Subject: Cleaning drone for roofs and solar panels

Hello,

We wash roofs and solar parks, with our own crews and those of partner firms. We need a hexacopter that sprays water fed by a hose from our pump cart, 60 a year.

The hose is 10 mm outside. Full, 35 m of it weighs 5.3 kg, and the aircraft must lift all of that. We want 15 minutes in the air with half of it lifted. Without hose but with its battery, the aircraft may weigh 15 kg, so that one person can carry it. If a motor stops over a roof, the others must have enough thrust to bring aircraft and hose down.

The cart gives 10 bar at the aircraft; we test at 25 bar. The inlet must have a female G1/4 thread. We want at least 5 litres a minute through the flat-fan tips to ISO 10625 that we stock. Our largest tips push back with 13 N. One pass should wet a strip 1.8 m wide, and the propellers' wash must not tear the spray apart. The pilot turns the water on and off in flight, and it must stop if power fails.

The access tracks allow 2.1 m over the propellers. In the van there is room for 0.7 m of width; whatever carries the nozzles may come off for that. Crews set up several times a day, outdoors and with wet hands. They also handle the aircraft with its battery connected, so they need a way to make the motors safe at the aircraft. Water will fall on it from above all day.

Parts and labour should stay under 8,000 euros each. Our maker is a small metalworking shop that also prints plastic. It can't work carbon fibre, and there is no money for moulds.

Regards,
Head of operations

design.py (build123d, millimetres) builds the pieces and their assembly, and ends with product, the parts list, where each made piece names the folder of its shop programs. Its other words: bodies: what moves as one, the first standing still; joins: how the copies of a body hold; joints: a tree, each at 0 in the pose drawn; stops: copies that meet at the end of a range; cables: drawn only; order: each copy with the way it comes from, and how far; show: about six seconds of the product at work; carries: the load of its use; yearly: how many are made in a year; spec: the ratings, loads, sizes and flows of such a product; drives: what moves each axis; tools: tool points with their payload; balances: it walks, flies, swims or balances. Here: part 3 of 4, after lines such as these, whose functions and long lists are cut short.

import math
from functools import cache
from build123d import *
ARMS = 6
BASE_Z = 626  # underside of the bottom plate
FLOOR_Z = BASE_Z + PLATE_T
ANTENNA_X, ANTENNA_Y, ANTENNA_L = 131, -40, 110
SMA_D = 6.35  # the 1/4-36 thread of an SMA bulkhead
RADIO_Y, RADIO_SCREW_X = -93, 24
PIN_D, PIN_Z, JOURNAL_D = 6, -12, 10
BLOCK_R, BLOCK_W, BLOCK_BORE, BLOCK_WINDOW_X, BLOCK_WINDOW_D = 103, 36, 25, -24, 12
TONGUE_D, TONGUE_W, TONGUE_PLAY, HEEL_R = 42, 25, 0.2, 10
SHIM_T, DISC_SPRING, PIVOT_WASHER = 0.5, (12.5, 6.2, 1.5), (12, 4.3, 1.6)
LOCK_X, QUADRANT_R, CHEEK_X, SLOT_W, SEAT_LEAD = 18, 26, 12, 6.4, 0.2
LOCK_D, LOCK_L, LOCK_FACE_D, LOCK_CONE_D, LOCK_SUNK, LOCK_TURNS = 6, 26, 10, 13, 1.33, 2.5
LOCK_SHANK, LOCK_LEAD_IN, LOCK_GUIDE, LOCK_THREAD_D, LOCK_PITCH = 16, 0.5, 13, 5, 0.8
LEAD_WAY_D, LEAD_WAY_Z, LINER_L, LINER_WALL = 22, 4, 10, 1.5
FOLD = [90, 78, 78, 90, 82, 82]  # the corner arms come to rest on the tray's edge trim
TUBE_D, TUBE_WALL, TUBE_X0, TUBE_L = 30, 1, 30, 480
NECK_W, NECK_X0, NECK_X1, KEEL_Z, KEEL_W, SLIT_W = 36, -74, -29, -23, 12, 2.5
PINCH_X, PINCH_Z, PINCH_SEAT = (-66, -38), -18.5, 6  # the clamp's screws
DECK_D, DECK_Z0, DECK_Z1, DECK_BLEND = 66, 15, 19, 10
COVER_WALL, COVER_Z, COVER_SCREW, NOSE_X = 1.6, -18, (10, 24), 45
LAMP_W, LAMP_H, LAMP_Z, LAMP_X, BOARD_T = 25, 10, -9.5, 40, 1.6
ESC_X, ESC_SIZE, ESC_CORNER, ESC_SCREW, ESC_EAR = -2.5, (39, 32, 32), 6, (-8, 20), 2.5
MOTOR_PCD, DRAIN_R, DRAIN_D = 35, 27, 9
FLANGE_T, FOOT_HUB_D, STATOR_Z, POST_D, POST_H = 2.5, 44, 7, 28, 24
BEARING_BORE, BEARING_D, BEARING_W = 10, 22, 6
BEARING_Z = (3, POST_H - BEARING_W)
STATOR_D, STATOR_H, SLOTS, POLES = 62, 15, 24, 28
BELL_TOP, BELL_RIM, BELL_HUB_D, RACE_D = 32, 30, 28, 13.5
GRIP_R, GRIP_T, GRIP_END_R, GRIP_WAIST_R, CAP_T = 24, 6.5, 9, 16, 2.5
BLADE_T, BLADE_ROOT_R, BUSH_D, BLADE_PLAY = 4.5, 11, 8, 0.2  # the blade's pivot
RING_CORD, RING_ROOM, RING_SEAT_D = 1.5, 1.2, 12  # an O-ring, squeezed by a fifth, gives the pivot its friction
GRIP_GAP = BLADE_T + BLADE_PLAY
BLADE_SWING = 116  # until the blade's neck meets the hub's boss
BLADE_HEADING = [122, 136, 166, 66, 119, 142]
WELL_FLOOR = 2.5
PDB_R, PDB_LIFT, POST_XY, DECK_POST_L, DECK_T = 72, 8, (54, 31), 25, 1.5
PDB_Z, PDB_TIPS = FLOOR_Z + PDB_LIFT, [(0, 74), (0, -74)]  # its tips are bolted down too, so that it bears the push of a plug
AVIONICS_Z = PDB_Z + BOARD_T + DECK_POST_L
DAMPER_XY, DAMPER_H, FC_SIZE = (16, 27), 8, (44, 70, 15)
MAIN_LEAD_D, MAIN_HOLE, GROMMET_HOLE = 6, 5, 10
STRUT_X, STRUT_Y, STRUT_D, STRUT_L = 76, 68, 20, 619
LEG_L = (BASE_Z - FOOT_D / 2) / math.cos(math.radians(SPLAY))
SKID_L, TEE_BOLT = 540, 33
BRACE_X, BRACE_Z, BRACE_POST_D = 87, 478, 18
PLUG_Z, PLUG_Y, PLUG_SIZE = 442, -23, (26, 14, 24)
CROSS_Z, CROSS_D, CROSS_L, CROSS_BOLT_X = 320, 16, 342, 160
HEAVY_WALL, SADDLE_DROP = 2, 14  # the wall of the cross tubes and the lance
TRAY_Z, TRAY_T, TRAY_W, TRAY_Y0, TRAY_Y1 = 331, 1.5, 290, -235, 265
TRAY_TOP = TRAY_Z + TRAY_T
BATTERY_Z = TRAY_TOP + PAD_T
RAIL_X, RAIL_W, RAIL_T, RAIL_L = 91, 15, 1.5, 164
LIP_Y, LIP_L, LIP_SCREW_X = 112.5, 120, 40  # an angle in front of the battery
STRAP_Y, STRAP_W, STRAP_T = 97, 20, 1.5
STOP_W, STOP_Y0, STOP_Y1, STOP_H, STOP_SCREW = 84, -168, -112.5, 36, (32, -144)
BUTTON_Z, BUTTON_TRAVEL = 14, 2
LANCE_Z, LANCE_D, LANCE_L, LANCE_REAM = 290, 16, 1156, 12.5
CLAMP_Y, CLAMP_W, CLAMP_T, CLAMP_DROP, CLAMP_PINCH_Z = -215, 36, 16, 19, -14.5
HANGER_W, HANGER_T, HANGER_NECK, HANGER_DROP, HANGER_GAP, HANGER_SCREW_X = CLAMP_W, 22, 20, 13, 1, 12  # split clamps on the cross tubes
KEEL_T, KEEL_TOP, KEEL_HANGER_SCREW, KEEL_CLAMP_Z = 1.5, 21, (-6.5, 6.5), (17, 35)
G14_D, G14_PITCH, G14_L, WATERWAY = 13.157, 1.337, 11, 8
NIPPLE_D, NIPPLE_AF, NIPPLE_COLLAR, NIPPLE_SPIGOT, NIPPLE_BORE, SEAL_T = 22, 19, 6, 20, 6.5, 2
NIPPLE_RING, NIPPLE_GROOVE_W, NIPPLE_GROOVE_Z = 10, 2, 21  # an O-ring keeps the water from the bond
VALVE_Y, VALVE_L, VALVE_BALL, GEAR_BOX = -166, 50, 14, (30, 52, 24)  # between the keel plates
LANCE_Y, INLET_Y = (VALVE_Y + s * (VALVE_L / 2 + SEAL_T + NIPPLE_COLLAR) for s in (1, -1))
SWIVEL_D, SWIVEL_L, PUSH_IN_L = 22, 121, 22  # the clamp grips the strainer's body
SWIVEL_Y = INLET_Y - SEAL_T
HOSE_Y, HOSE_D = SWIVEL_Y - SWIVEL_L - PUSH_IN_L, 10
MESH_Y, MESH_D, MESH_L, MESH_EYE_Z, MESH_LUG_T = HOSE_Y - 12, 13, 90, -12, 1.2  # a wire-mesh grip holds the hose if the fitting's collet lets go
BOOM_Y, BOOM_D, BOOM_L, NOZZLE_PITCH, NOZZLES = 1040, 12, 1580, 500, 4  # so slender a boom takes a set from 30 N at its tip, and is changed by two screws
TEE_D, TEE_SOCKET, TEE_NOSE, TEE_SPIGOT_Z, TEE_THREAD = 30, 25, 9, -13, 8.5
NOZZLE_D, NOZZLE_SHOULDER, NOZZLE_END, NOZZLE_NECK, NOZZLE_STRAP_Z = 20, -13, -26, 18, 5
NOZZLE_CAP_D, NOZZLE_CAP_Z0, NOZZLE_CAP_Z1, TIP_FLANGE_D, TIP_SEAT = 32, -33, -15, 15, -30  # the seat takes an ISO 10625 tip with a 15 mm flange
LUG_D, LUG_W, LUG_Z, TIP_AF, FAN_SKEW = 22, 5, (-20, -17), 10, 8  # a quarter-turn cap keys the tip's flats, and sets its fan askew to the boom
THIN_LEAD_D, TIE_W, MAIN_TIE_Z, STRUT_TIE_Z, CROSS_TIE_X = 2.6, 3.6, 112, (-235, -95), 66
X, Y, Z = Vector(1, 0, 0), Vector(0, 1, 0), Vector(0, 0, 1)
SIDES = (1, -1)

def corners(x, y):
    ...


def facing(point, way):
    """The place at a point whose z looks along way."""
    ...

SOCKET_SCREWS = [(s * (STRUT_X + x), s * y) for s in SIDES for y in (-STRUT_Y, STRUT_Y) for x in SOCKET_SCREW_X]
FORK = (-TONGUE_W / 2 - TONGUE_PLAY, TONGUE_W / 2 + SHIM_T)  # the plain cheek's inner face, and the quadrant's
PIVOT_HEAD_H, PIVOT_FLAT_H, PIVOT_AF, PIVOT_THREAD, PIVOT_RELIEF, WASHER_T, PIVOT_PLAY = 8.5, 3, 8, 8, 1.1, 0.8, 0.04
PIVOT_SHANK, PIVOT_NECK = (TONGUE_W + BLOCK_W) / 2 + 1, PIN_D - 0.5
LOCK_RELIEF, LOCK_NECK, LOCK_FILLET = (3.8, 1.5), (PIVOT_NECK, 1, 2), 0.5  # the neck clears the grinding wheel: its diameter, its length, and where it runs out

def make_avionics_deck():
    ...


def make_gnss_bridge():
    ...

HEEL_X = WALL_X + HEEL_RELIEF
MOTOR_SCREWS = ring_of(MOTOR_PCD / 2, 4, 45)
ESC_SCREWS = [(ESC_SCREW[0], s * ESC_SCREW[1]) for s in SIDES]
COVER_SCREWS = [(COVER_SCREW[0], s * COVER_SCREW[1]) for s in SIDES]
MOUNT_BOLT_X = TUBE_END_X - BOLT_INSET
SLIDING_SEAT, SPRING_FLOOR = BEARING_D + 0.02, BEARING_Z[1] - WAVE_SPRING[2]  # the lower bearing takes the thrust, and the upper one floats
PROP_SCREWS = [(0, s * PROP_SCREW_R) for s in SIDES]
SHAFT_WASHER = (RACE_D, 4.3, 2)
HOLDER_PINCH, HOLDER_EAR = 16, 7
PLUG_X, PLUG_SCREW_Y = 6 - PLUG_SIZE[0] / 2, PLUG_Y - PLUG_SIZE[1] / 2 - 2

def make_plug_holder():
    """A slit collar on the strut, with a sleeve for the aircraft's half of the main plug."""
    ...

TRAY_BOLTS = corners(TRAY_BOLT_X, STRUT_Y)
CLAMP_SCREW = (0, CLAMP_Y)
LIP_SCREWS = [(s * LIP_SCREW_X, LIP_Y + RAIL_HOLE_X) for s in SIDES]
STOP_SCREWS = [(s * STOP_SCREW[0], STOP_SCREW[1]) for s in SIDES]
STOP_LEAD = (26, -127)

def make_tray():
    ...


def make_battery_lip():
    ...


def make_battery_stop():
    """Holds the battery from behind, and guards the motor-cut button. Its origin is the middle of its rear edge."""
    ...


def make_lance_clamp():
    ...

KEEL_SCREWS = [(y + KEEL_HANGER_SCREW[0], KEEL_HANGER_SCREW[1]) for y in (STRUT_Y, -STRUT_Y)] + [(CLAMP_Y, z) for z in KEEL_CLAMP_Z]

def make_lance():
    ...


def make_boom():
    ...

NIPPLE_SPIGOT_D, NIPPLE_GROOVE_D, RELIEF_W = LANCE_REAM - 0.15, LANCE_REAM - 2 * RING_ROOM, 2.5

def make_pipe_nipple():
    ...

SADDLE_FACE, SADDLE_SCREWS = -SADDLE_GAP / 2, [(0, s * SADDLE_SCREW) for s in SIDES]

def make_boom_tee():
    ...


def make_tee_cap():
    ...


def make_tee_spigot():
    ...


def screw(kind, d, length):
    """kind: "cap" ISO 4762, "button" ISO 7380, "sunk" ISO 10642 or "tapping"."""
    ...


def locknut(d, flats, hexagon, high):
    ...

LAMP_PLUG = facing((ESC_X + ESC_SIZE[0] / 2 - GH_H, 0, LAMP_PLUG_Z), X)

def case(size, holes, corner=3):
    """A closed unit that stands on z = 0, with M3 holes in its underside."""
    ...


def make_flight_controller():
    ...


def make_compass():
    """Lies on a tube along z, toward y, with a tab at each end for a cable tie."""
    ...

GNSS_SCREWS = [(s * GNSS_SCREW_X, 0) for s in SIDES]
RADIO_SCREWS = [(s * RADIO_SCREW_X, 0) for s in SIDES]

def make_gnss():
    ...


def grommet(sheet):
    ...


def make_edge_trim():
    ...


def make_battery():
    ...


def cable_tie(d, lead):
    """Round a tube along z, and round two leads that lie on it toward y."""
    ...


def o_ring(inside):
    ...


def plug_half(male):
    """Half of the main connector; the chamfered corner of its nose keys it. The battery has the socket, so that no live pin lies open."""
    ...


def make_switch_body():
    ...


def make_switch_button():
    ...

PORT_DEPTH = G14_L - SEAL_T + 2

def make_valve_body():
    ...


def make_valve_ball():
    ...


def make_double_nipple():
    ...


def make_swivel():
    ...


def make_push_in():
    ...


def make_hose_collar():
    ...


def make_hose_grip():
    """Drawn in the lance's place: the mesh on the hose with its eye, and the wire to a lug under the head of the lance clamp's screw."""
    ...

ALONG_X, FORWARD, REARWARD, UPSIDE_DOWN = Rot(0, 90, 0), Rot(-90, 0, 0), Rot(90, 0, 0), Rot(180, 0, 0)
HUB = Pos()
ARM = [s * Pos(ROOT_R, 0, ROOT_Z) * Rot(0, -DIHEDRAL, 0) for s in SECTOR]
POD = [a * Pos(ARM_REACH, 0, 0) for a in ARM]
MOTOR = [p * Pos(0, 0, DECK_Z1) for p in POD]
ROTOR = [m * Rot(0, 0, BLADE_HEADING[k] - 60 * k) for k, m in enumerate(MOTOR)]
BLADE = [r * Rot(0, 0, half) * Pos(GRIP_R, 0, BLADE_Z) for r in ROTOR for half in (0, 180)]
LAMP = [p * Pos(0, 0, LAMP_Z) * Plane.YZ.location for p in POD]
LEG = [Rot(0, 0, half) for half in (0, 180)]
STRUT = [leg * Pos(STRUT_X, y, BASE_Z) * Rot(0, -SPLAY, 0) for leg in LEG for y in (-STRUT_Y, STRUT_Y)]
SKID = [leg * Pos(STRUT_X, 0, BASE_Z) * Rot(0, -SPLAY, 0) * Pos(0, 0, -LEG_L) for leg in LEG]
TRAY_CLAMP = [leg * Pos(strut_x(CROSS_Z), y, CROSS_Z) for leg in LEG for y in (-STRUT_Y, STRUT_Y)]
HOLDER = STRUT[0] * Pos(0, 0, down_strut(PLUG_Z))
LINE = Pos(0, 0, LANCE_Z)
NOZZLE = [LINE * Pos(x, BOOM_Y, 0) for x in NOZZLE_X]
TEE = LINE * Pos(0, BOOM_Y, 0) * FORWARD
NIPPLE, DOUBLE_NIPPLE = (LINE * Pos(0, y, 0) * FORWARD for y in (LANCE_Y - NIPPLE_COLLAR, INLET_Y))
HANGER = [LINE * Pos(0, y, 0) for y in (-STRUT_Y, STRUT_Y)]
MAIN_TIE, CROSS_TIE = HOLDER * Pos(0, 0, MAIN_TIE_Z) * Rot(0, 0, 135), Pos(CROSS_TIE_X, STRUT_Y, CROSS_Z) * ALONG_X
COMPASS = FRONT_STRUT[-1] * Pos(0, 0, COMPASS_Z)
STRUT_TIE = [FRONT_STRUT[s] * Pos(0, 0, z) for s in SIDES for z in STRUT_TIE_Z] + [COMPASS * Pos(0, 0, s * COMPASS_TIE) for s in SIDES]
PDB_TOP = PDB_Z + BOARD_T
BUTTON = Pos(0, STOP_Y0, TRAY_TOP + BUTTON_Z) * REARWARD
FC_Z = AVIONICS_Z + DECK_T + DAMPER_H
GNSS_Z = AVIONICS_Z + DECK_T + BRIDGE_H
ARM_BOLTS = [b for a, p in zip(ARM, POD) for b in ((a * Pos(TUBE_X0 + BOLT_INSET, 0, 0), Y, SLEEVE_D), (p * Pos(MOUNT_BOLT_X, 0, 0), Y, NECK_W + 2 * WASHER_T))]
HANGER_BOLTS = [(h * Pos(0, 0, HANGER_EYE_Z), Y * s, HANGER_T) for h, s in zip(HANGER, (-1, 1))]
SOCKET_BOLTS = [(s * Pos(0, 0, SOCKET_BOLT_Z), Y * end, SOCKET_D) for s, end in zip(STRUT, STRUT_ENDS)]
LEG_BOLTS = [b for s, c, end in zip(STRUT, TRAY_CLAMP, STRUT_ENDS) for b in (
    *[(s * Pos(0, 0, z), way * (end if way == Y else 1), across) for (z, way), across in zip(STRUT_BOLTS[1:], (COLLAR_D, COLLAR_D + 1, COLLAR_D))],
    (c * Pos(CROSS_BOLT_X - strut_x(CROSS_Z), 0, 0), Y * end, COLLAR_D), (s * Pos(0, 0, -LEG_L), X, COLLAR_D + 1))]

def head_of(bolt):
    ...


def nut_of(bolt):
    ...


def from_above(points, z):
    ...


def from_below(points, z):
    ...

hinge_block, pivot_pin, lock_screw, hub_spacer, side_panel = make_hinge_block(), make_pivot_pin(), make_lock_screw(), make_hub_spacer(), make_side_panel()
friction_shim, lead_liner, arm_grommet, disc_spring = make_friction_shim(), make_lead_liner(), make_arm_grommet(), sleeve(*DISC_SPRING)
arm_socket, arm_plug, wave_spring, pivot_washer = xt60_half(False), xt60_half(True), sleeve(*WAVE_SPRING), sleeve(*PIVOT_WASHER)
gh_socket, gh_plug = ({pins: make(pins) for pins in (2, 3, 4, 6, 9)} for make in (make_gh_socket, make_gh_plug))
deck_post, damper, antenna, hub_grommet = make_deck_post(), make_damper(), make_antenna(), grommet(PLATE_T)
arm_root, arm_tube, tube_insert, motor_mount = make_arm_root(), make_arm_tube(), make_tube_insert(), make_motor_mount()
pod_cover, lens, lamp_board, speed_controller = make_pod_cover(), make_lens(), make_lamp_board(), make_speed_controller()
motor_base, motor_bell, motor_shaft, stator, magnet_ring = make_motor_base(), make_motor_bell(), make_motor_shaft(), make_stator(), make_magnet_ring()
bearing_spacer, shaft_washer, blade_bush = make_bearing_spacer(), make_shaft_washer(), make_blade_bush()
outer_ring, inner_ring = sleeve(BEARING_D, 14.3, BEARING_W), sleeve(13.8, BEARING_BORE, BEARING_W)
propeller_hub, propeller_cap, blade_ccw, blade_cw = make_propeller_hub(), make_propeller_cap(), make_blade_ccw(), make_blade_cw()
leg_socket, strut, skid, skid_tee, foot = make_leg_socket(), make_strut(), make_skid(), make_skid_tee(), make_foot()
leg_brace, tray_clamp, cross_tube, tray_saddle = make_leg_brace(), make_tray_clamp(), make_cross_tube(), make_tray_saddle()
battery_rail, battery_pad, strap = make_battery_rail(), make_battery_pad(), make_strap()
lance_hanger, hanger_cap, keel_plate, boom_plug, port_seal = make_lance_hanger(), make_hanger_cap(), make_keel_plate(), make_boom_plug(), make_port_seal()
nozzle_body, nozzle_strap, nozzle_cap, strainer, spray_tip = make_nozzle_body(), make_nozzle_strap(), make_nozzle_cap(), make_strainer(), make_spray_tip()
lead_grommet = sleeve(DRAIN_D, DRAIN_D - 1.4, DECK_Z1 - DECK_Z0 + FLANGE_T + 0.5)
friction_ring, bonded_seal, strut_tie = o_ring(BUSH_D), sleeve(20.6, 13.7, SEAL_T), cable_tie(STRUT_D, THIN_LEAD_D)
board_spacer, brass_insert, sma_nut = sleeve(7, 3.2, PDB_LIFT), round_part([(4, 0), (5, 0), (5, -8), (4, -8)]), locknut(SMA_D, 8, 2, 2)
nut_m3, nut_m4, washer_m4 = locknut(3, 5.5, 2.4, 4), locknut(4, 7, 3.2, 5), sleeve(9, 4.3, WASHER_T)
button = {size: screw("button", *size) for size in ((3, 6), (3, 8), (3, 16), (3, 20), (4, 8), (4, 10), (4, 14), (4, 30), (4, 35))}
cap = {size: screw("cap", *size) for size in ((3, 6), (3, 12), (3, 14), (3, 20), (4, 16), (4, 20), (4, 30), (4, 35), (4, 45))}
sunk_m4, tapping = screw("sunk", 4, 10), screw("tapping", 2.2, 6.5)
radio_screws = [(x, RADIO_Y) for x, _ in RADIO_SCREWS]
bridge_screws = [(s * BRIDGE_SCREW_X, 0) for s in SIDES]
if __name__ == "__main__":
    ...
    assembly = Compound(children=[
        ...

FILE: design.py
        *[p * button[3, 16] for p in from_below(corners(*POST_XY), BASE_Z)],  # Board screw
        *[p * button[3, 20] for p in from_below(PDB_TIPS, BASE_Z)],  # Board bolt
        *[p * nut_m3 for p in from_above(PDB_TIPS, PDB_TOP)],  # Board nut
        Pos(0, 0, AVIONICS_Z) * make_avionics_deck(),  # Avionics deck-1
        *[p * button[3, 8] for p in from_above(corners(*POST_XY), AVIONICS_Z + DECK_T)],  # Deck screw
        *[p * damper for p in from_above(corners(*DAMPER_XY), AVIONICS_Z + DECK_T)],  # Damper
        *[p * button[3, 6] for p in from_below(corners(*DAMPER_XY), AVIONICS_Z)],  # Damper screw
        Pos(0, 0, FC_Z) * make_flight_controller(),  # Flight controller-1
        Pos(0, 0, AVIONICS_Z + DECK_T) * make_gnss_bridge(),  # GNSS bridge-1
        *[p * button[3, 8] for p in from_above(bridge_screws, AVIONICS_Z + 2 * DECK_T)],  # Bridge screw
        *[p * nut_m3 for p in from_below(bridge_screws, AVIONICS_Z)],  # Bridge nut
        Pos(0, 0, GNSS_Z) * make_gnss(),  # GNSS receiver-1
        *[p * button[3, 6] for p in from_below(GNSS_SCREWS, GNSS_Z - DECK_T)],  # GNSS screw
        Pos(0, RADIO_Y, BASE_Z) * UPSIDE_DOWN * case((64, 30, 11), RADIO_SCREWS),  # Radio receiver-1
        *[p * button[3, 8] for p in from_above(radio_screws, FLOOR_Z)],  # Radio screw
        *[Pos(s * ANTENNA_X, ANTENNA_Y, BASE_Z) * antenna for s in SIDES],  # Antenna
        *[Pos(s * ANTENNA_X, ANTENNA_Y, FLOOR_Z) * sma_nut for s in SIDES],  # Antenna nut

        *[head_of((a * Pos(0, 0, PIN_Z), -Y, TONGUE_W)) * pivot_pin for a in ARM],  # Pivot pin
        *[a * facing((0, BLOCK_W / 2, PIN_Z), Y) * disc_spring for a in ARM],  # Pivot spring
        *[a * facing((0, BLOCK_W / 2 + DISC_SPRING[2], PIN_Z), Y) * pivot_washer for a in ARM],  # Pivot washer
        *[a * facing((0, BLOCK_W / 2 + DISC_SPRING[2] + PIVOT_WASHER[2], PIN_Z), Y) * nut_m4 for a in ARM],  # Pivot nut
        *[a * facing((LOCK_X, BLOCK_W / 2 - LOCK_SUNK, PIN_Z), Y) * lock_screw for a in ARM],  # Lock screw
        *[a * arm_grommet for a in ARM],  # Arm grommet
        *[a * arm_root for a in ARM],  # Arm root
        *[a * Pos(0, FORK[1], PIN_Z) * REARWARD * friction_shim for a in ARM],  # Friction shim
        *[a * Pos(HEEL_X, 0, LEAD_WAY_Z) * ALONG_X * lead_liner for a in ARM],  # Lead liner
        *[a * Pos(TUBE_X0, 0, 0) * ALONG_X * arm_tube for a in ARM],  # Arm tube
        *[a * end * tube_insert for a in ARM for end in (Pos(TUBE_X0, 0, 0) * ALONG_X, Pos(TUBE_X0 + TUBE_L, 0, 0) * Rot(0, -90, 0))],  # Tube insert
        *[head_of(b) * cap[4, 45] for b in ARM_BOLTS],  # Arm bolt
        *[nut_of(b) * nut_m4 for b in ARM_BOLTS],  # Arm nut
        *[p * facing((MOUNT_BOLT_X, s * NECK_W / 2, 0), Y * s) * washer_m4 for p in POD for s in SIDES],  # Mount washer
        *[p * motor_mount for p in POD],  # Motor mount
        *[p * facing((x, PINCH_SEAT, PINCH_Z), Y) * cap[3, 14] for p in POD for x in PINCH_X],  # Pinch screw
        *[p * Pos(0, 0, DECK_Z0) * speed_controller for p in POD],  # Speed controller
        *[p * q * button[3, 6] for p in POD for q in from_below(ESC_SCREWS, DECK_Z0 - ESC_EAR)],  # Controller screw
        *[p * LAMP_PLUG * gh_plug[2] for p in POD],  # Lamp plug
        *[p * pod_cover for p in POD],  # Pod cover
        *[p * q * cap[3, 6] for p in POD for q in from_below(COVER_SCREWS, DECK_Z0 - WELL_FLOOR)],  # Cover screw
        *[p * Pos(0, 0, LAMP_X) * lamp_board for p in LAMP],  # Lamp board
        *[p * Pos(0, 0, NOSE_X) * lens for p in LAMP],  # Lens

        *[m * motor_base for m in MOTOR],  # Motor base
        *[p * q * sunk_m4 for p in POD for q in from_below(MOTOR_SCREWS, DECK_Z0)],  # Motor screw
        *[p * Pos(DRAIN_R, 0, DECK_Z0) * lead_grommet for p in POD],  # Lead grommet
        *[m * Pos(0, 0, STATOR_Z) * stator for m in MOTOR],  # Stator
        *[m * Pos(0, 0, z) * outer_ring for m in MOTOR for z in BEARING_Z],  # Bearing outer ring
        *[m * Pos(0, 0, z) * inner_ring for m in MOTOR for z in BEARING_Z],  # Bearing inner ring
        *[m * Pos(0, 0, BEARING_Z[0] + BEARING_W) * bearing_spacer for m in MOTOR],  # Bearing spacer
        *[m * Pos(0, 0, SPRING_FLOOR) * wave_spring for m in MOTOR],  # Bearing spring
        *[r * motor_bell for r in ROTOR],  # Motor bell
        *[r * magnet_ring for r in ROTOR],  # Magnet ring
        *[r * motor_shaft for r in ROTOR],  # Motor shaft
        *[r * Pos(0, 0, BEARING_Z[0] - SHAFT_WASHER[2]) * shaft_washer for r in ROTOR],  # Shaft washer
        *[r * Pos(0, 0, BEARING_Z[0] - SHAFT_WASHER[2]) * UPSIDE_DOWN * button[4, 10] for r in ROTOR],  # Shaft screw
        *[r * Pos(0, 0, BELL_TOP) * propeller_hub for r in ROTOR],  # Propeller hub
        *[r * Pos(0, 0, BELL_TOP + GRIP_T + GRIP_GAP) * propeller_cap for r in ROTOR],  # Propeller cap
        *[r * q * cap[3, 20] for r in ROTOR for q in from_above(PROP_SCREWS, BELL_TOP + GRIP_T + GRIP_GAP + CAP_T)],  # Propeller screw
        *[b * blade_ccw for i, b in enumerate(BLADE) if i // 2 % 2 == 0],  # Blade CCW
        *[b * blade_cw for i, b in enumerate(BLADE) if i // 2 % 2 == 1],  # Blade CW
        *[b * Pos(0, 0, -BLADE_T / 2) * blade_bush for b in BLADE],  # Blade bush
        *[b * Pos(0, 0, BLADE_T / 2 + BLADE_PLAY - RING_ROOM / 2) * friction_ring for b in BLADE],  # Friction ring
        *[b * Pos(0, 0, BLADE_T / 2 + BLADE_PLAY + CAP_T) * button[4, 14] for b in BLADE],  # Blade screw

        *[s * leg_socket for s in STRUT],  # Leg socket
        *[p * button[4, 8] for p in from_above(SOCKET_SCREWS, FLOOR_Z)],  # Socket screw
        *[s * strut for s in STRUT],  # Strut
        *[leg * Pos(BRACE_X, 0, BRACE_Z) * leg_brace for leg in LEG],  # Leg brace
        *[leg * Pos(BRACE_X, 0, BASE_Z) * brass_insert for leg in LEG],  # Brace insert
        *[leg * Pos(BRACE_X, 0, FLOOR_Z) * button[4, 10] for leg in LEG],  # Brace screw
        *[s * Pos(0, 0, -LEG_L) * skid_tee for s in STRUT],  # Skid tee
        *[s * REARWARD * skid for s in SKID],  # Skid
        *[s * way * Pos(0, 0, SKID_L / 2) * foot for s in SKID for way in (REARWARD, FORWARD)],  # Foot
        *[c * tray_clamp for c in TRAY_CLAMP],  # Tray clamp
        *[Pos(0, y, CROSS_Z) * ALONG_X * cross_tube for y in (-STRUT_Y, STRUT_Y)],  # Cross tube
        *[head_of(b) * cap[4, 30] for b in SOCKET_BOLTS],  # Socket bolt
        *[nut_of(b) * nut_m4 for b in SOCKET_BOLTS],  # Socket nut
        *[head_of(b) * cap[4, 35] for b in LEG_BOLTS],  # Leg bolt
        *[nut_of(b) * nut_m4 for b in LEG_BOLTS],  # Leg nut
        HOLDER * make_plug_holder(),  # Plug holder-1
        head_of((HOLDER * Pos(0, HOLDER_PINCH, 0), X, 2 * HOLDER_EAR)) * cap[3, 20],  # Holder screw-1
        nut_of((HOLDER * Pos(0, HOLDER_PINCH, 0), X, 2 * HOLDER_EAR)) * nut_m3,  # Holder nut-1
        HOLDER * Pos(PLUG_X, PLUG_Y, 0) * plug_half(True),  # Main plug-1
        HOLDER * facing((PLUG_X, PLUG_SCREW_Y, 0), -Y) * screw("tapping", 2.9, 6.5),  # Plug screw-1
        HOLDER * Pos(PLUG_X + PLUG_SIZE[0], PLUG_Y, 0) * plug_half(False),  # Main socket-1
        COMPASS * make_compass(),  # Compass-1
        MAIN_TIE * cable_tie(STRUT_D, MAIN_LEAD_D),  # Main tie-1
        *[t * strut_tie for t in STRUT_TIE],  # Strut tie
        CROSS_TIE * cable_tie(CROSS_D, THIN_LEAD_D),  # Cross tie-1

        Pos(0, 0, TRAY_Z) * make_tray(),  # Tray-1
        Pos(0, 0, TRAY_Z) * make_edge_trim(),  # Edge trim-1
        Pos(*STOP_LEAD, TRAY_Z) * grommet(TRAY_T),  # Tray grommet-1
        *[p * tray_saddle for p in from_above(TRAY_BOLTS, CROSS_Z)],  # Tray saddle
        *[leg * Pos(RAIL_X, 0, TRAY_TOP) * battery_rail for leg in LEG],  # Battery rail
        *[p * button[4, 35] for p in from_above(TRAY_BOLTS, TRAY_TOP + RAIL_T)],  # Tray bolt
        *[p * nut_m4 for p in from_below(TRAY_BOLTS, CROSS_Z - SADDLE_DROP)],  # Tray nut
        Pos(0, LIP_Y, TRAY_TOP) * Rot(0, 0, 90) * make_battery_lip(),  # Battery lip-1
        *[p * button[4, 10] for p in from_above(LIP_SCREWS, TRAY_TOP + RAIL_T)],  # Lip screw
        *[p * nut_m4 for p in from_below(LIP_SCREWS, TRAY_Z)],  # Lip nut
        *[Pos(0, y, TRAY_TOP) * battery_pad for y in (-STRAP_Y - 2, 0, STRAP_Y + 2)],  # Battery pad
        Pos(0, 0, BATTERY_Z) * make_battery(),  # Battery-1
        *[Pos(0, s * STRAP_Y, TRAY_Z) * strap for s in SIDES],  # Battery strap
        Pos(0, STOP_Y0, TRAY_TOP) * make_battery_stop(),  # Battery stop-1
        *[p * brass_insert for p in from_below(STOP_SCREWS, TRAY_TOP)],  # Stop insert
        *[p * button[4, 8] for p in from_below(STOP_SCREWS, TRAY_Z)],  # Stop screw
        BUTTON * make_switch_body(),  # Cut switch-1
        BUTTON * make_switch_button(),  # Cut button-1
        BUTTON * Pos(0, 0, -5.5) * locknut(16, 19, 3, 3),  # Switch nut-1

        *[h * lance_hanger for h in HANGER],  # Lance hanger
        *[head_of(b) * button[4, 30] for b in HANGER_BOLTS],  # Hanger bolt
        *[nut_of(b) * nut_m4 for b in HANGER_BOLTS],  # Hanger nut
        *[h * hanger_cap for h in HANGER],  # Hanger cap
        *[h * Pos(s * HANGER_SCREW_X, 0, -HANGER_DROP) * UPSIDE_DOWN * cap[4, 20] for h in HANGER for s in SIDES],  # Hanger screw
        LINE * Pos(0, CLAMP_Y, 0) * make_lance_clamp(),  # Lance clamp-1
        Pos(*CLAMP_SCREW, TRAY_TOP) * button[4, 8],  # Clamp screw-1
        LINE * facing((CLAMP_W / 2 + MESH_LUG_T, CLAMP_Y, CLAMP_PINCH_Z), X) * cap[4, 30],  # Lance screw-1
        *[LINE * Pos(x, 0, 0) * Plane.YZ.location * keel_plate for x in (CLAMP_W / 2, -CLAMP_W / 2 - KEEL_T)],  # Keel plate
        *[LINE * facing((s * (CLAMP_W / 2 + KEEL_T), y, z), X * s) * button[4, 8] for s in SIDES for y, z in KEEL_SCREWS],  # Keel screw
        LINE * Pos(0, VALVE_Y, 0) * make_valve_body(),  # Valve-1
        LINE * Pos(0, VALVE_Y, 0) * make_valve_ball(),  # Valve ball-1
        NIPPLE * make_pipe_nipple(),  # Pipe nipple-1
        NIPPLE * Pos(0, 0, NIPPLE_GROOVE_Z + NIPPLE_GROOVE_W / 2) * o_ring(NIPPLE_RING),  # Nipple ring-1
        DOUBLE_NIPPLE * make_double_nipple(),  # Double nipple-1
        *[n * Pos(0, 0, z) * bonded_seal for n, z in ((NIPPLE, -SEAL_T), (DOUBLE_NIPPLE, NIPPLE_COLLAR), (DOUBLE_NIPPLE, -SEAL_T))],  # Bonded seal
        LINE * Pos(0, SWIVEL_Y, 0) * REARWARD * make_swivel(),  # Inlet strainer-1
        LINE * Pos(0, SWIVEL_Y - SWIVEL_L, 0) * REARWARD * make_push_in(),  # Hose fitting-1
        LINE * Pos(0, HOSE_Y + 5, 0) * REARWARD * make_hose_collar(),  # Hose collar-1
        LINE * make_hose_grip(),  # Hose grip-1
        LINE * Pos(0, LANCE_Y, 0) * FORWARD * make_lance(),  # Lance-1

        TEE * make_boom_tee(),  # Boom tee-1
        TEE * Pos(0, 0, TEE_SPIGOT_Z) * make_tee_spigot(),  # Tee spigot-1
        TEE * make_tee_cap(),  # Tee cap-1
        *[TEE * p * cap[4, 16] for p in from_above(SADDLE_SCREWS, TEE_NOSE)],  # Tee screw
        *[n * port_seal for n in [*NOZZLE, TEE]],  # Port seal
        LINE * Pos(0, BOOM_Y, 0) * ALONG_X * make_boom(),  # Boom-1
        *[LINE * Pos(s * BOOM_L / 2, BOOM_Y, 0) * Rot(0, s * 90, 0) * boom_plug for s in SIDES],  # Boom plug
        *[n * nozzle_body for n in NOZZLE],  # Nozzle body
        *[n * nozzle_strap for n in NOZZLE],  # Nozzle strap
        *[n * p * cap[3, 12] for n in NOZZLE for p in from_above(SADDLE_SCREWS, NOZZLE_STRAP_Z)],  # Nozzle screw
        *[n * Pos(0, 0, NOZZLE_END) * strainer for n in NOZZLE],  # Drip stop
        *[n * Pos(0, 0, TIP_SEAT) * Rot(0, 0, FAN_SKEW) * spray_tip for n in NOZZLE],  # Spray tip
        *[n * Rot(0, 0, FAN_SKEW) * nozzle_cap for n in NOZZLE],  # Nozzle cap
    ])


# ================================================================ product
def one(name, i=0):
    return f"{name}-{i + 1}"


def some(name, count, lot=0):
    """The copies of one lot, where each lot has so many."""
    return [one(name, lot * count + i) for i in range(count)]


def blade(i):
    return one("Blade CW" if i // 2 % 2 else "Blade CCW", i // 4 * 2 + i % 2)


def spot(place, *point):
    return [round(v, 3) for v in (place * Pos(*point)).position]


def way(place, direction):
    return [round(v, 6) for v in (place * Pos(Vector(direction).normalized())).position - place.position]


def put(names, direction=None, travel=30, place=HUB):
    step = {"put": [names] if isinstance(names, str) else list(names)}
    return step if direction is None else {**step, "from": way(place, direction), "travel": travel}


def group(name, *steps):
    return {"group": name, "steps": list(steps)}


def bolted(bolts, i, bolt, nut):
    place, along, _ = bolts[i]
    return [put(one(bolt, i), along, 50, place), put(one(nut, i), -along, 10, place)]


def made(name, material, finish, **more):
    return name, {"folder": name.lower().replace(" ", "_"), "material": material, "finish": finish, **more}


def bought(name, what, finish="stainless steel", **more):
    return name, {"bought": what, "finish": finish, **more}


def thread(male, d, pitch, start, end):
    return {"male": male, "d": d, "pitch": pitch, "from": list(start), "to": list(end)}


def tapped_m3(holes):
    return [thread(False, 3, 0.5, (*p, 0), (*p, 7)) for p in holes]


ALU, STAINLESS, BRASS = "aluminium 6061-T6", "stainless steel 303", "brass C360"
ANODISED, CARBON, NYLON, BLACK_STEEL = "#17181b anodised", "#1f2127 anodised", "#151618 plastic", "blackened steel"
OUTRUNNER = "frameless brushless motor 6215, outrunner, 24 slots, 28 poles, 120 rpm/V, 60 V 1400 W"
VALVE = "ball valve G1/4, 25 bar, with gear motor 12 V 3 W, shuts by itself without power"
SWITCH = "latching push switch 16 mm, changeover, gold contacts, IP67, 24 V 0.1 A"
NOZZLE_SET = "clamp-on nozzle body for 12 mm boom with 7 mm port, with its strap and slotted quarter-turn cap, 25 bar"
FITTING = "push-in fitting G1/4 with sealing ring, for 10 mm hose, 25 bar"
TIE = "cable tie 3.6 x 140, weatherproof"
PIECES = dict([
    *[made(n, ALU, CARBON) for n in ("Bottom plate", "Top plate", "Arm tube", "Strut", "Skid", "Cross tube")],
    *[made(n, ALU, ANODISED) for n in ("Hinge block", "Arm root", "Motor mount", "Motor base", "Motor bell", "Propeller hub", "Propeller cap", "Leg socket",
                                       "Lance hanger", "Hanger cap", "Lance clamp", "Keel plate", "Boom tee", "Tee cap", "Hub spacer", "Deck post", "Avionics deck")],
    *[made(n, ALU, "aluminium") for n in ("Tube insert", "Battery rail", "Battery lip")],
    made("Lance", ALU, "#8d9096 anodised"),
    *[made(n, "PA12", NYLON) for n in ("Side panel", "Tail panel", "Lead liner", "Pod cover", "Skid tee", "Tray clamp", "Tray saddle", "Leg brace", "Plug holder", "Battery stop")],
    *[made(n, STAINLESS, "stainless steel") for n in ("Motor shaft", "Bearing spacer", "Blade bush", "Tee spigot")],
    made("Shaft washer", BRASS, "brass"),
    made("Friction shim", "phenolic laminate", "#4a2c18 plastic"),
    *[made(n, "FR4", "green plastic") for n in ("Power board", "Lamp board")],
    made("Canopy", "PA12", "#e0283c paint"),
    made("Hatch", "PA12", "#eef0f4 paint"),
    made("Lens", "resin", "#46f08c plastic"),
    made("Canopy gasket", "foam", "black rubber"),
    made("Battery pad", "rubber EPDM", "black rubber"),
    made("GNSS bridge", "aluminium 5052-H32", "aluminium"),
    made("Tray", ALU, "#565c68 anodised"),
    made("Boom", ALU, "#e4e6ea anodised"),
    made("Pivot pin", "stainless steel 420", "stainless steel", threads=[thread(True, 4, 0.7, (0, 0, -PIVOT_SHANK - PIVOT_RELIEF), (0, 0, -PIVOT_SHANK - PIVOT_THREAD))]),
    made("Pipe nipple", STAINLESS, "stainless steel", threads=[thread(True, G14_D, G14_PITCH, (0, 0, -RELIEF_W), (0, 0, -G14_L))]),
    made("Lock screw", "stainless steel 420", BLACK_STEEL, threads=[thread(True, LOCK_THREAD_D, LOCK_PITCH, (0, 0, -LOCK_SHANK - LOCK_RELIEF[1]), (0, 0, -LOCK_L))]),

    bought("Stator", OUTRUNNER, "copper", material="electrical steel M270-35A", grams=150),
    bought("Magnet ring", OUTRUNNER, "#17181b paint", material="steel", grams=70),
    bought("Bearing outer ring", "BEARING 6900"),  # with two rubber seals
    bought("Bearing inner ring", "BEARING 6900"),
    bought("Bearing spring", "wave spring washer 21.7 x 19 x 2 for a 6900 bearing, 40 N at 1 mm", material="spring steel", grams=0.3),
    *[bought(f"Blade {hand}", f"folding propeller blade 23 x 8.8 {hand}, carbon-filled nylon, sold in pairs that are matched to 0.1 g and balanced", "#2b2f38 plastic",
             material="PA6-GF30", grams=35) for hand in ("CCW", "CW")],
    bought("Speed controller", "potted brushless speed controller 60 V 60 A in a finned aluminium case, with settable current limit and 5 V output", "#30343c anodised",
           material=ALU, grams=70),
    bought("Battery", "smart lithium battery in a hard case, 12S 44.4 V 16 Ah 15 C, with protection board and thermistor", "#101113 plastic", grams=4000),
    bought("Battery strap", "hook-and-loop cinch strap 20 x 750", "#0c0c0d plastic", material="fabric", grams=10, flexible=True),
    bought("Main socket", "anti-spark socket with 8 mm contacts, 60 V 200 A", "#f08a3c plastic", grams=25),
    bought("Main plug", "anti-spark plug with 8 mm contacts, 60 V 200 A", NYLON, material="PA6", grams=25),
    bought("Arm socket", "upright board socket XT60PB-F, 60 A", "#e8c020 plastic", grams=3.5),
    bought("Arm plug", "plug XT60-M, 60 A", "#e8c020 plastic", grams=3.5),
    *[bought(f"{job} {half}", f"latching {half} JST GH, {pins} pins", "white plastic", grams=0.2)
      for job, pins in (("Signal", 2), ("Cut", 3), ("Valve", 4), ("Supply", 6), ("Pulse", 9)) for half in ("socket", "plug")],
    bought("Lamp plug", "latching plug JST GH, 2 pins", "white plastic", grams=0.2),
    bought("Flight controller", "flight controller with inertial sensors, barometer and two supply inputs, 5 V 2.5 W", "#3a3d44 plastic", grams=60,
           threads=tapped_m3(corners(*DAMPER_XY))),
    bought("Damper", "rubber bobbin mount M3, 9 x 8", "#3fb6d8 plastic", grams=2,
           threads=[thread(False, 3, 0.5, (0, 0, 0), (0, 0, 5)), thread(True, 3, 0.5, (0, 0, DAMPER_H), (0, 0, DAMPER_H + 5))]),
    bought("GNSS receiver", "satellite receiver, 5 V 0.5 W", NYLON, grams=32, threads=tapped_m3(GNSS_SCREWS)),
    bought("Compass", "potted compass module with CAN lead, IP67, 5 V 0.2 W", NYLON, grams=6),
    bought("Radio receiver", "radio receiver 2.4 GHz, IP67, 5 V 1 W", NYLON, grams=30, threads=tapped_m3(RADIO_SCREWS)),
    bought("Antenna", "whip antenna 2.4 GHz on an SMA bulkhead", NYLON, grams=10, threads=[thread(True, SMA_D, 0.706, (0, 0, 0), (0, 0, 7))]),
    bought("Antenna nut", "SMA bulkhead nut 1/4-36", BLACK_STEEL, grams=0.4, threads=[thread(False, SMA_D, 0.706, (0, 0, 0), (0, 0, 2))]),
    bought("Status lamp", "sealed status LED module 5 V 0.5 W", "#6d7076 plastic", grams=6),
    bought("Cut switch", SWITCH, BLACK_STEEL, grams=14, threads=[thread(True, 16, 1, (0, 0, 0), (0, 0, -12))]),
    bought("Cut button", SWITCH, "#f5964a plastic", grams=3),
    bought("Switch nut", "panel nut M16x1", grams=2, threads=[thread(False, 16, 1, (0, 0, 0), (0, 0, 3))]),
    bought("Pivot spring", "two nested disc springs DIN 2093 A 12.5, stainless, 1.7 high when free", BLACK_STEEL, material="stainless spring steel 301", grams=1),
    bought("Foot", "rubber tube cap 32 x 66 for 20 mm tube", "black rubber", material="rubber EPDM", grams=39),
    bought("Arm grommet", "split cable grommet 25 x 6 with three holes", "black rubber", material="rubber EPDM", grams=3),
    bought("Main grommet", "split oval grommet 36 x 18 for two 6 mm leads and 2 mm sheet", "black rubber", material="rubber EPDM", grams=4),
    bought("Board spacer", "nylon spacer 7 x 3.2 x 8", "white plastic", material="PA6", grams=0.3),
    bought("Grommet", "grommet 10 x 6.5 for 2 mm sheet", "black rubber", material="rubber EPDM", grams=0.6),
    bought("Lead grommet", "silicone sleeve 9 x 7.6 x 7", "black rubber", material="silicone", grams=0.2),
    bought("Tray grommet", "grommet 10 x 6.5 for 1.5 mm sheet", "black rubber", material="rubber EPDM", grams=0.6),
    bought("Hatch seal", "self-adhesive foam tape 6 x 3, closed-cell EPDM", "black rubber", material="foam", grams=1),
    *[bought(n, TIE, NYLON, material="PA6", grams=0.6, flexible=True) for n in ("Main tie", "Strut tie", "Cross tie")],
    bought("Edge trim", "U edge trim 7 x 6.5 for 1.5 mm sheet", "#33363c rubber", material="rubber EPDM", grams=52),
    bought("Valve", VALVE, "#4a4f58 plastic", material="stainless steel 316", grams=150,
           threads=[thread(False, G14_D, G14_PITCH, (0, s * VALVE_L / 2, 0), (0, s * (VALVE_L / 2 - PORT_DEPTH), 0)) for s in SIDES]),
    bought("Valve ball", VALVE, material="stainless steel 316", grams=15),
    bought("Bonded seal", "bonded seal G1/4, self-centring, FKM", material="rubber FKM", grams=2),
    bought("Double nipple", "hexagon double nipple G1/4", material="stainless steel 316", grams=27,
           threads=[thread(True, G14_D, G14_PITCH, (0, 0, z), (0, 0, z + s * G14_L)) for z, s in ((0, -1), (NIPPLE_COLLAR, 1))]),
    bought("Nozzle body", NOZZLE_SET, NYLON, material="PA6-GF30", grams=8, threads=[thread(False, 3, 0.5, (*p, SADDLE_FACE), (*p, SADDLE_FACE - 8)) for p in SADDLE_SCREWS]),
    bought("Nozzle strap", NOZZLE_SET, NYLON, material="PA6-GF30", grams=2),
    bought("Nozzle cap", NOZZLE_SET, NYLON, material="acetal (POM)", grams=10),
    bought("Port seal", "saddle seal for 12 mm boom with 7 mm port, FKM", "black rubber", material="rubber FKM", grams=0.3),
    bought("Boom plug", "push-in end cap for 12 mm tube, with release collet, 25 bar", "chrome", material="brass", grams=23),
    bought("Inlet strainer", "swivel line strainer G1/4, 50 mesh, 25 bar", "#9a9ca6 plastic", material="stainless steel 304", grams=100,
           threads=[thread(False, G14_D, G14_PITCH, (0, 0, a), (0, 0, b)) for a, b in ((0, PORT_DEPTH), (SWIVEL_L, SWIVEL_L - PORT_DEPTH))]),
    bought("Hose fitting", FITTING, "chrome", material="brass", grams=22, threads=[thread(True, G14_D, G14_PITCH, (0, 0, 0), (0, 0, -8))]),
    bought("Hose collar", FITTING, "#2f8fdc plastic", material="acetal (POM)", grams=2),
    bought("Hose grip", "wire-mesh hose grip with offset eye for 10 mm hose, 300 N, with 2 mm wire lanyard and M4 lug", material="stainless steel 304", grams=35, flexible=True),
    # the drip stop's flange is the nozzle's gasket, 2 thick and drawn squeezed to 1.5 by the cap
    bought("Drip stop", "nozzle strainer with anti-drip check valve and FKM gasket", "#2f6fdc plastic", material="PP", grams=2),
    bought("Spray tip", "flat fan spray tip 110-02, ISO 10625", "#e8cf2a plastic", material="acetal (POM)", grams=2),

    bought("Friction ring", "ORING 8x1.5", "black rubber", material="rubber EPDM"),
    bought("Nipple ring", "ORING 10x1.5", "black rubber", material="rubber FKM"),
    bought("Mount washer", "ISO7089 M4"),
    bought("Pivot washer", "thick washer DIN 7349 M4, 12 x 4.3 x 1.6, stainless", BLACK_STEEL, material="stainless steel 304", grams=1.2),
    *[bought(n, "INSERT M4x8", "brass") for n in ("Brace insert", "Stop insert")],
    *[bought(n, "ISO10511 M4 stainless", BLACK_STEEL) for n in ("Pivot nut", "Arm nut", "Socket nut", "Leg nut", "Tray nut", "Lip nut", "Hanger nut")],
    *[bought(n, "ISO10511 M3 stainless", BLACK_STEEL) for n in ("Board nut", "Bridge nut", "Holder nut")],
    *[bought(n, f"{size} stainless", BLACK_STEEL) for size, names in {
        "ISO7380 M3x8": ("Bridge screw",), "ISO7380 M3x20": ("Board bolt",), "ISO7380 M4x10": ("Lip screw",), "ISO7380 M4x30": ("Hanger bolt",), "ISO7380 M4x35": ("Tray bolt",),
        "ISO4762 M3x20": ("Holder screw",), "ISO4762 M4x30": ("Socket bolt",), "ISO4762 M4x35": ("Leg bolt",), "ISO4762 M4x45": ("Arm bolt",),
        "TAPPING 2.2x6.5": ("Lamp screw",), "TAPPING 2.9x6.5": ("Plug screw",)}.items() for n in names],
    *[bought(n, f"{size} stainless with locking patch", BLACK_STEEL) for size, names in {
        "ISO7380 M3x6": ("Damper screw", "GNSS screw", "Controller screw"), "ISO7380 M3x8": ("Spacer screw", "Deck screw", "Radio screw"),
        "ISO7380 M3x16": ("Board screw",), "ISO7380 M4x8": ("Hinge screw", "Socket screw", "Stop screw", "Keel screw"), "ISO7380 M4x10": ("Shaft screw", "Brace screw"),
        "ISO7380 M4x14": ("Blade screw",), "ISO4762 M3x6": ("Cover screw",), "ISO4762 M3x12": ("Canopy screw", "Nozzle screw"), "ISO4762 M3x14": ("Pinch screw",),
        "ISO4762 M3x20": ("Propeller screw",), "ISO4762 M4x16": ("Tee screw",), "ISO4762 M4x20": ("Hanger screw",), "ISO4762 M4x30": ("Lance screw",),
        "ISO10642 M4x10": ("Motor screw",)}.items() for n in names],
    bought("Clamp screw", "ISO7380 M4x8 stainless with locking patch"),
])

BODIES = {"frame": ["Bottom plate-1"], "valve ball": ["Valve ball-1"], "cut button": ["Cut button-1"]}
JOINTS = [
    {"name": "spray valve", "type": "hinge", "on": "frame", "moves": "valve ball", "at": [0, VALVE_Y, LANCE_Z], "axis": [0, 0, 1], "range": [0, 90]},
    {"name": "motor cut", "type": "slide", "on": "frame", "moves": "cut button", "at": spot(BUTTON, 0, 0, 0), "axis": [0, 1, 0], "range": [0, BUTTON_TRAVEL]},
]
DRIVES = [{"joint": "spray valve", "by": ["Valve-1", "Valve ball-1"], "rated": 1.5, "peak": 2, "speed": 45}]
STOPS, STOWED = [], {}
# each socket on the power board, with its plug
BOARD_PLUGS = [(one(f"{job} socket", i), one(f"{job} plug", i))
               for job, count in (("Arm", ARMS), ("Signal", ARMS), ("Pulse", 1), ("Supply", 2), ("Valve", 1), ("Cut", 1)) for i in range(count)]
JOINS = [
    ["Canopy gasket-1", "Top plate-1", "glue"], ["Hatch seal-1", "Canopy-1", "glue"], ["Plug holder-1", "Strut-1", "clamp"], ["Edge trim-1", "Tray-1", "glue"],
    *[[socket, "Power board-1", "solder"] for socket, _ in BOARD_PLUGS],
    *[[plug, socket, "press"] for socket, plug in [("Main socket-1", "Main plug-1"), *BOARD_PLUGS]],  # held by sprung contacts or a latch, and pulled by hand
    ["Main tie-1", "Strut-1", "tie"], ["Cross tie-1", "Cross tube-2", "tie"],
    *[[name, "Strut-2" if i < 2 else "Strut-3", "tie"] for i, name in enumerate(some("Strut tie", 6))],
    *[[one("Battery pad", i), "Tray-1", "glue"] for i in range(3)],
    *[[one("Battery strap", i), "Battery-1", "tie"] for i in range(2)],  # cinched and closed by hook and loop
    *[[one("Brace insert", i), one("Leg brace", i), "press"] for i in range(2)],  # knurled, and melted in
    *[[one("Stop insert", i), "Battery stop-1", "press"] for i in range(2)],  # knurled, and melted in
    *[[one("Foot", i), one("Skid", i // 2), "press"] for i in range(4)],  # rubber, stretched on
    ["Lance clamp-1", "Inlet strainer-1", "clamp"], *[[name, "Lance-1", "clamp"] for name in some("Lance hanger", 2) + some("Hanger cap", 2)],
    ["Pipe nipple-1", "Lance-1", "glue"], ["Boom tee-1", "Lance-1", "glue"], ["Tee spigot-1", "Boom tee-1", "glue"],
    *[[one("Port seal", i), spigot, "press"] for i, spigot in enumerate([*some("Nozzle body", NOZZLES), "Tee spigot-1"])],  # rubber, stretched on
    *[[name, "Boom-1", "clamp"] for name in ["Boom tee-1", "Tee cap-1"] + some("Boom plug", 2) + some("Nozzle body", NOZZLES) + some("Nozzle strap", NOZZLES)],
]
for k in range(ARMS):
    n, hand = k + 1, -1 if k % 2 else 1
    BODIES[f"lock {n}"] = [one("Lock screw", k)]
    BODIES[f"arm {n}"] = [c for count, names in {
        1: ("Arm root", "Friction shim", "Lead liner", "Arm tube", "Motor mount", "Speed controller", "Lamp plug", "Pod cover", "Lamp board", "Lens",
            "Motor base", "Bearing spring", "Lead grommet", "Stator"),
        2: ("Tube insert", "Arm bolt", "Arm nut", "Pinch screw", "Controller screw", "Cover screw", "Mount washer", "Bearing outer ring"),
        4: ("Motor screw",)}.items() for name in names for c in some(name, count, k)]
    BODIES[f"rotor {n}"] = [c for count, names in {
        1: ("Motor bell", "Magnet ring", "Motor shaft", "Bearing spacer", "Shaft washer", "Shaft screw", "Propeller hub", "Propeller cap"),
        2: ("Bearing inner ring", "Propeller screw", "Blade bush", "Friction ring", "Blade screw")}.items() for name in names for c in some(name, count, k)]
    stowed = {f"lock {n}": round(360 * LOCK_TURNS), f"rotor {n}": (90 + 60 * k - BLADE_HEADING[k]) * hand, f"blade {n}a": 92, f"blade {n}b": -92}
    STOWED.update(stowed)
    JOINTS += [
        {"name": f"fold {n}", "type": "hinge", "on": "frame", "moves": f"arm {n}", "at": spot(ARM[k], 0, 0, PIN_Z), "axis": way(ARM[k], Y),
         "range": [0, FOLD[k]], "after": stowed, "holds_by": [one("Lock screw", k), one("Hinge block", k)]},
        {"name": f"lock {n}", "type": "screw", "on": f"arm {n}", "moves": f"lock {n}", "at": spot(ARM[k], LOCK_X, 0, PIN_Z), "axis": way(ARM[k], Y),
         "pitch": LOCK_PITCH, "range": [0, round(360 * (LOCK_L + 2) / LOCK_PITCH)], "comes_out": True},
        {"name": f"rotor {n}", "type": "hinge", "on": f"arm {n}", "moves": f"rotor {n}", "at": spot(MOTOR[k], 0, 0, STATOR_Z + STATOR_H / 2), "axis": way(MOTOR[k], Z * hand)},
    ]
    DRIVES.append({"joint": f"rotor {n}", "by": [one("Stator", k), one("Magnet ring", k)], "rated": 1.5, "peak": 2.4, "speed": 28800})  # 19 and 30 A at 0.08 N m/A
    STOPS += [{"joint": f"fold {n}", "at": 0, "between": [one("Arm root", k), one("Hinge block", k)]},
              {"joint": f"fold {n}", "at": FOLD[k], "between": [one("Arm root", k), one("Hinge block", k)] if FOLD[k] == 90 else [one("Arm tube", k), "Edge trim-1"]}]
    for i, side in ((2 * k, "a"), (2 * k + 1, "b")):
        name = f"blade {n}{side}"
        BODIES[name] = [blade(i)]
        JOINTS.append({"name": name, "type": "hinge", "on": f"rotor {n}", "moves": name, "at": spot(BLADE[i], 0, 0, 0), "axis": way(BLADE[i], Z),
                       "range": [-BLADE_SWING, BLADE_SWING], "holds_by": [one("Friction ring", i), blade(i)]})
        STOPS += [{"joint": name, "at": s * BLADE_SWING, "between": [blade(i), one("Propeller hub", k)]} for s in SIDES]
        JOINS.append([one("Tube insert", i), one("Arm tube", k), "glue"])
    JOINS.append([one("Bearing outer ring", 2 * k), one("Motor base", k), "press"])  # with retaining compound, since the seat grows when hot
    JOINS += [[one(a, k), one(b, k), how] for a, b, how in (
        ("Friction shim", "Arm root", "glue"), ("Lead liner", "Arm root", "glue"), ("Arm grommet", "Hinge block", "press"), ("Lamp plug", "Speed controller", "press"),
        ("Arm root", "Arm tube", "glue"), ("Motor mount", "Arm tube", "clamp"), ("Lamp board", "Pod cover", "glue"), ("Lens", "Pod cover", "glue"),
        ("Stator", "Motor base", "glue"), ("Lead grommet", "Motor mount", "glue"), ("Magnet ring", "Motor bell", "glue"), ("Motor shaft", "Motor bell", "press"))]


def arm_steps(k):
    a, n = ARM[k], k + 1
    own = lambda name, direction=None, travel=30: put(one(name, k), direction, travel, a)
    lot = lambda name, count, direction, travel=15: put(some(name, count, k), direction, travel, a)
    bearing = lambda i: [one("Bearing outer ring", 2 * k + i), one("Bearing inner ring", 2 * k + i)]
    return [
        # the finished bell is balanced to G6.3 on its shaft, with epoxy putty inside the rim of its top
        group(f"bell {n}", own("Motor bell"), own("Motor shaft", Z, 35), own("Magnet ring", -Z)),
        group(f"motor {n}", own("Motor base"), put(bearing(0), -Z, 15, a), own("Bearing spacer", Z), own("Bearing spring", Z), put(bearing(1), Z, 15, a), own("Stator", Z),
              put(f"@bell {n}", Z, 35, a), own("Shaft washer", -Z), own("Shaft screw", -Z)),
        group(f"cover {n}", own("Pod cover"), own("Lamp board", X), own("Lens", X)),
        group(f"arm {n}", own("Arm tube"), put(one("Tube insert", 2 * k), -X, 50, a), put(one("Tube insert", 2 * k + 1), X, 50, a),
              own("Arm root", -X, 50), own("Lead liner", -X, 15), own("Friction shim", Y, 10), *bolted(ARM_BOLTS, 2 * k, "Arm bolt", "Arm nut"),
              own("Motor mount", X, 50), put(one("Mount washer", 2 * k), Y, 10, a), put(one("Mount washer", 2 * k + 1), -Y, 10, a),
              *bolted(ARM_BOLTS, 2 * k + 1, "Arm bolt", "Arm nut"), lot("Pinch screw", 2, Y, 30),
              put(f"@motor {n}", Z, 15, a), lot("Motor screw", 4, -Z), own("Lead grommet", -Z), own("Speed controller", -Z), lot("Controller screw", 2, -Z),
              own("Lamp plug", X, 8), put(f"@cover {n}", -Z, 45, a), lot("Cover screw", 2, -Z, 40)),
        put(f"@arm {n}", X, 40, a), own("Pivot pin", -Y, 48), own("Pivot spring", Y, 12), own("Pivot washer", Y, 12), own("Pivot nut", Y, 12), own("Lock screw", Y, LOCK_L + 4),
        own("Arm grommet", -X, 10), put([one("Arm plug", k), one("Signal plug", k)], Z, 20),
    ]


def propeller_steps(k):
    lot = lambda name, travel=12: put(some(name, 2, k), Z, travel, ARM[k])
    return [  # each propeller takes a matched pair of blades, and is tried on the balancer before it goes on
        group(f"propeller {k + 1}", put(one("Propeller hub", k)), lot("Blade bush"), put([blade(2 * k), blade(2 * k + 1)], Z, 20, ARM[k]),
              lot("Friction ring"), put(one("Propeller cap", k), Z, 12, ARM[k]), lot("Blade screw", 20)),
        put(f"@propeller {k + 1}", Z, 20, ARM[k]), lot("Propeller screw", 25),
    ]


def leg_bolts(i, *which):
    return [step for j in which for step in bolted(LEG_BOLTS, 5 * i + j, "Leg bolt", "Leg nut")]


def pressed_in(names):
    return {"put": names, "in_place": "opened"}  # a grommet is squeezed through its hole and springs open


ORDER = [
    put("Bottom plate-1"), pressed_in(some("Grommet", 2)),
    put(some("Hinge block", ARMS), Z), put(some("Hinge screw", 24), -Z, 12), put(some("Hub spacer", ARMS), Z), put(some("Spacer screw", ARMS), -Z, 12),
    put("Radio receiver-1", -Z), put(some("Radio screw", 2), Z, 12), put(some("Antenna", 2), -Z), put(some("Antenna nut", 2), Z, 12),
    put(some("Leg socket", 4), -Z), put(some("Socket screw", 8), Z, 12),
    *[step for i in range(2) for step in (group(f"brace {i + 1}", put(one("Leg brace", i)), put(one("Brace insert", i), Z, 12)),
                                          put(f"@brace {i + 1}", -Z), put(one("Brace screw", i), Z, 12))],
    group("power board", put("Power board-1"), put([socket for socket, _ in BOARD_PLUGS], Z, 10)),
    put(some("Board spacer", 6), Z), put("@power board", Z, 50), put(some("Deck post", 4), Z), put(some("Board screw", 4), -Z, 20),
    put(some("Board bolt", 2), -Z, 24), put(some("Board nut", 2), Z, 12), put("Main grommet-1", -Z, 10),
    group("bridge", put("GNSS bridge-1"), put("GNSS receiver-1", Z), put(some("GNSS screw", 2), -Z, 10)),
    group("avionics", put("Flight controller-1"), put(some("Damper", 4), -Z, 10), put("Avionics deck-1", -Z), put(some("Damper screw", 4), -Z, 10),
          put("@bridge", Z, 40), put(some("Bridge screw", 2), Z, 10), put(some("Bridge nut", 2), -Z, 10)),
    put("@avionics", Z), put(some("Deck screw", 4), Z, 12),
    put(some("Side panel", ARMS - 1), Z, 50), put("Tail panel-1", Z, 50), put("Status lamp-1", -Y), put(some("Lamp screw", 2), -Y, 10),
    put("Top plate-1", Z, 50), put(some("Hinge screw", 24, 1), Z, 12),
    *[step for i in (2, 3) for step in (put(one("Strut", i), -Z, 170, STRUT[i]), put(one("Tray clamp", i), -Z, 340, STRUT[i]))],
    *[step for i, (right, left) in enumerate(((3, 2), (0, 1))) for step in (
        group(f"cross tube {i + 1}", put(one("Cross tube", i)), put(one("Lance hanger", i), -X, 190), *bolted(HANGER_BOLTS, i, "Hanger bolt", "Hanger nut"),
              put(one("Tray saddle", right), X, 85), put(one("Tray saddle", left), -X, 85)),
        put(f"@cross tube {i + 1}", X))],
    put(some("Tray clamp", 2), X), put("Plug holder-1", -Y),
    *[put(one("Strut", i), -Z, 340, STRUT[i]) for i in (0, 1)],
    *[step for i in range(4) for step in (*bolted(SOCKET_BOLTS, i, "Socket bolt", "Socket nut"), *leg_bolts(i, 0, 1, 3),
                                          put(one("Skid tee", i), -Z, 40, STRUT[i]), *leg_bolts(i, 2))],
    put(some("Skid", 2), Y, 380), *[step for i in range(4) for step in leg_bolts(i, 4)],
    put(["Foot-1", "Foot-4"], -Y, 65), put(["Foot-2", "Foot-3"], Y, 65),
    put("Holder screw-1", X, 25, HOLDER), put("Holder nut-1", -X, 10, HOLDER), put("Main plug-1", -X, 40, HOLDER), put("Plug screw-1", -Y, 10, HOLDER),
    *[group(f"cap {i + 1}", put(one("Nozzle cap", i)), put(one("Spray tip", i), Z, 30)) for i in range(NOZZLES)],
    group("boom", put("Boom-1"), put(some("Port seal", NOZZLES), -Z, 10), put(some("Nozzle body", NOZZLES), -Z, 15), put(some("Nozzle strap", NOZZLES), Z, 15),
          put(some("Nozzle screw", 2 * NOZZLES), Z, 15), put("Boom plug-1", X), put("Boom plug-2", -X), put(some("Drip stop", NOZZLES), -Z, 20),
          *[{**put(f"@cap {i + 1}", -Z), "turn": {"at": spot(n, 0, 0, 0), "axis": [0, 0, 1], "angle": -90}} for i, n in enumerate(NOZZLE)]),
    group("spray line", put(["Valve-1", "Valve ball-1"]), put("Bonded seal-1", Y), put("Pipe nipple-1", Y), put("Nipple ring-1", Y, 10), put("Lance-1", Y),
          put("Boom tee-1", Y), put("Tee spigot-1", Y, 15), put("Bonded seal-2", -Y), put("Double nipple-1", -Y), put("Bonded seal-3", -Y), put("Lance clamp-1", -Y),
          put("Inlet strainer-1", -Y), put(["Hose fitting-1", "Hose collar-1"], -Y), put("Hose grip-1", X),
          put("Lance screw-1", X, 40)),
    put("@spray line", -Z, 60), put(some("Hanger cap", 2), -Z), put(some("Hanger screw", 4), -Z, 25),
    *[step for i, s in enumerate(SIDES) for step in (put(one("Keel plate", i), X * s, 10), put(some("Keel screw", len(KEEL_SCREWS), i), X * s, 12))],
    put(one("Port seal", NOZZLES), Y, 10), put("@boom", Y), put("Tee cap-1", Y, 15), put(some("Tee screw", 2), Y, 20),
    group("stop", put("Battery stop-1"), put(some("Stop insert", 2), -Z, 12), {"put": ["Switch nut-1"], "path": [[0, 3, 0], [0, 0, -35]]}, put(["Cut switch-1", "Cut button-1"], -Y, 35)),
    group("tray", put("Tray-1"), {"put": ["Edge trim-1"], "in_place": "wound"}, pressed_in(["Tray grommet-1"]), put(some("Battery pad", 3), Z),
          put("Battery lip-1", Z), put(some("Lip screw", 2), Z, 12), put(some("Lip nut", 2), -Z, 12)),
    {"put": ["@tray"], "path": [[0, 0, 8], [0, -520, 0]]}, put(some("Battery rail", 2), Z),
    put(some("Tray bolt", 4), Z, 37), put(some("Tray nut", 4), -Z, 12),
    put("@stop", Z, 45), put(some("Stop screw", 2), -Z, 12), put("Clamp screw-1", Z, 12),
    *[step for k in range(ARMS) for step in arm_steps(k)],
    put([plug for _, plug in BOARD_PLUGS[2 * ARMS:]], Z, 15), put("Compass-1", Y, 15),
    {"put": ["Battery-1"], "path": [[0, 0, RAIL_W - 1], [0, 300, 0]]}, {"put": some("Battery strap", 2), "in_place": "tied"}, put("Main socket-1", X, 20, HOLDER),
    {"put": ["Main tie-1", "Cross tie-1", *some("Strut tie", 6)], "in_place": "tied"},
    put("Canopy gasket-1", Z, 50), put("Canopy-1", Z, 60), put(some("Canopy screw", 4), Z, 25),
    put("Hatch seal-1", Z), put("Hatch-1", Z, 60), put(["Canopy screw-5", "Canopy screw-6"], Z, 30),
    *[step for k in range(ARMS) for step in propeller_steps(k)],
]


def cable(d, finish, *points):
    """Each point is (body, place, (x, y, z), direction), the last two measured from the place."""
    return {"d": d, "finish": finish, "through": [[body, spot(place, *at), way(place, along)] for body, place, at, along in points]}


def fixed(*points, place=HUB):
    return [("frame", place, at, along) for at, along in points]
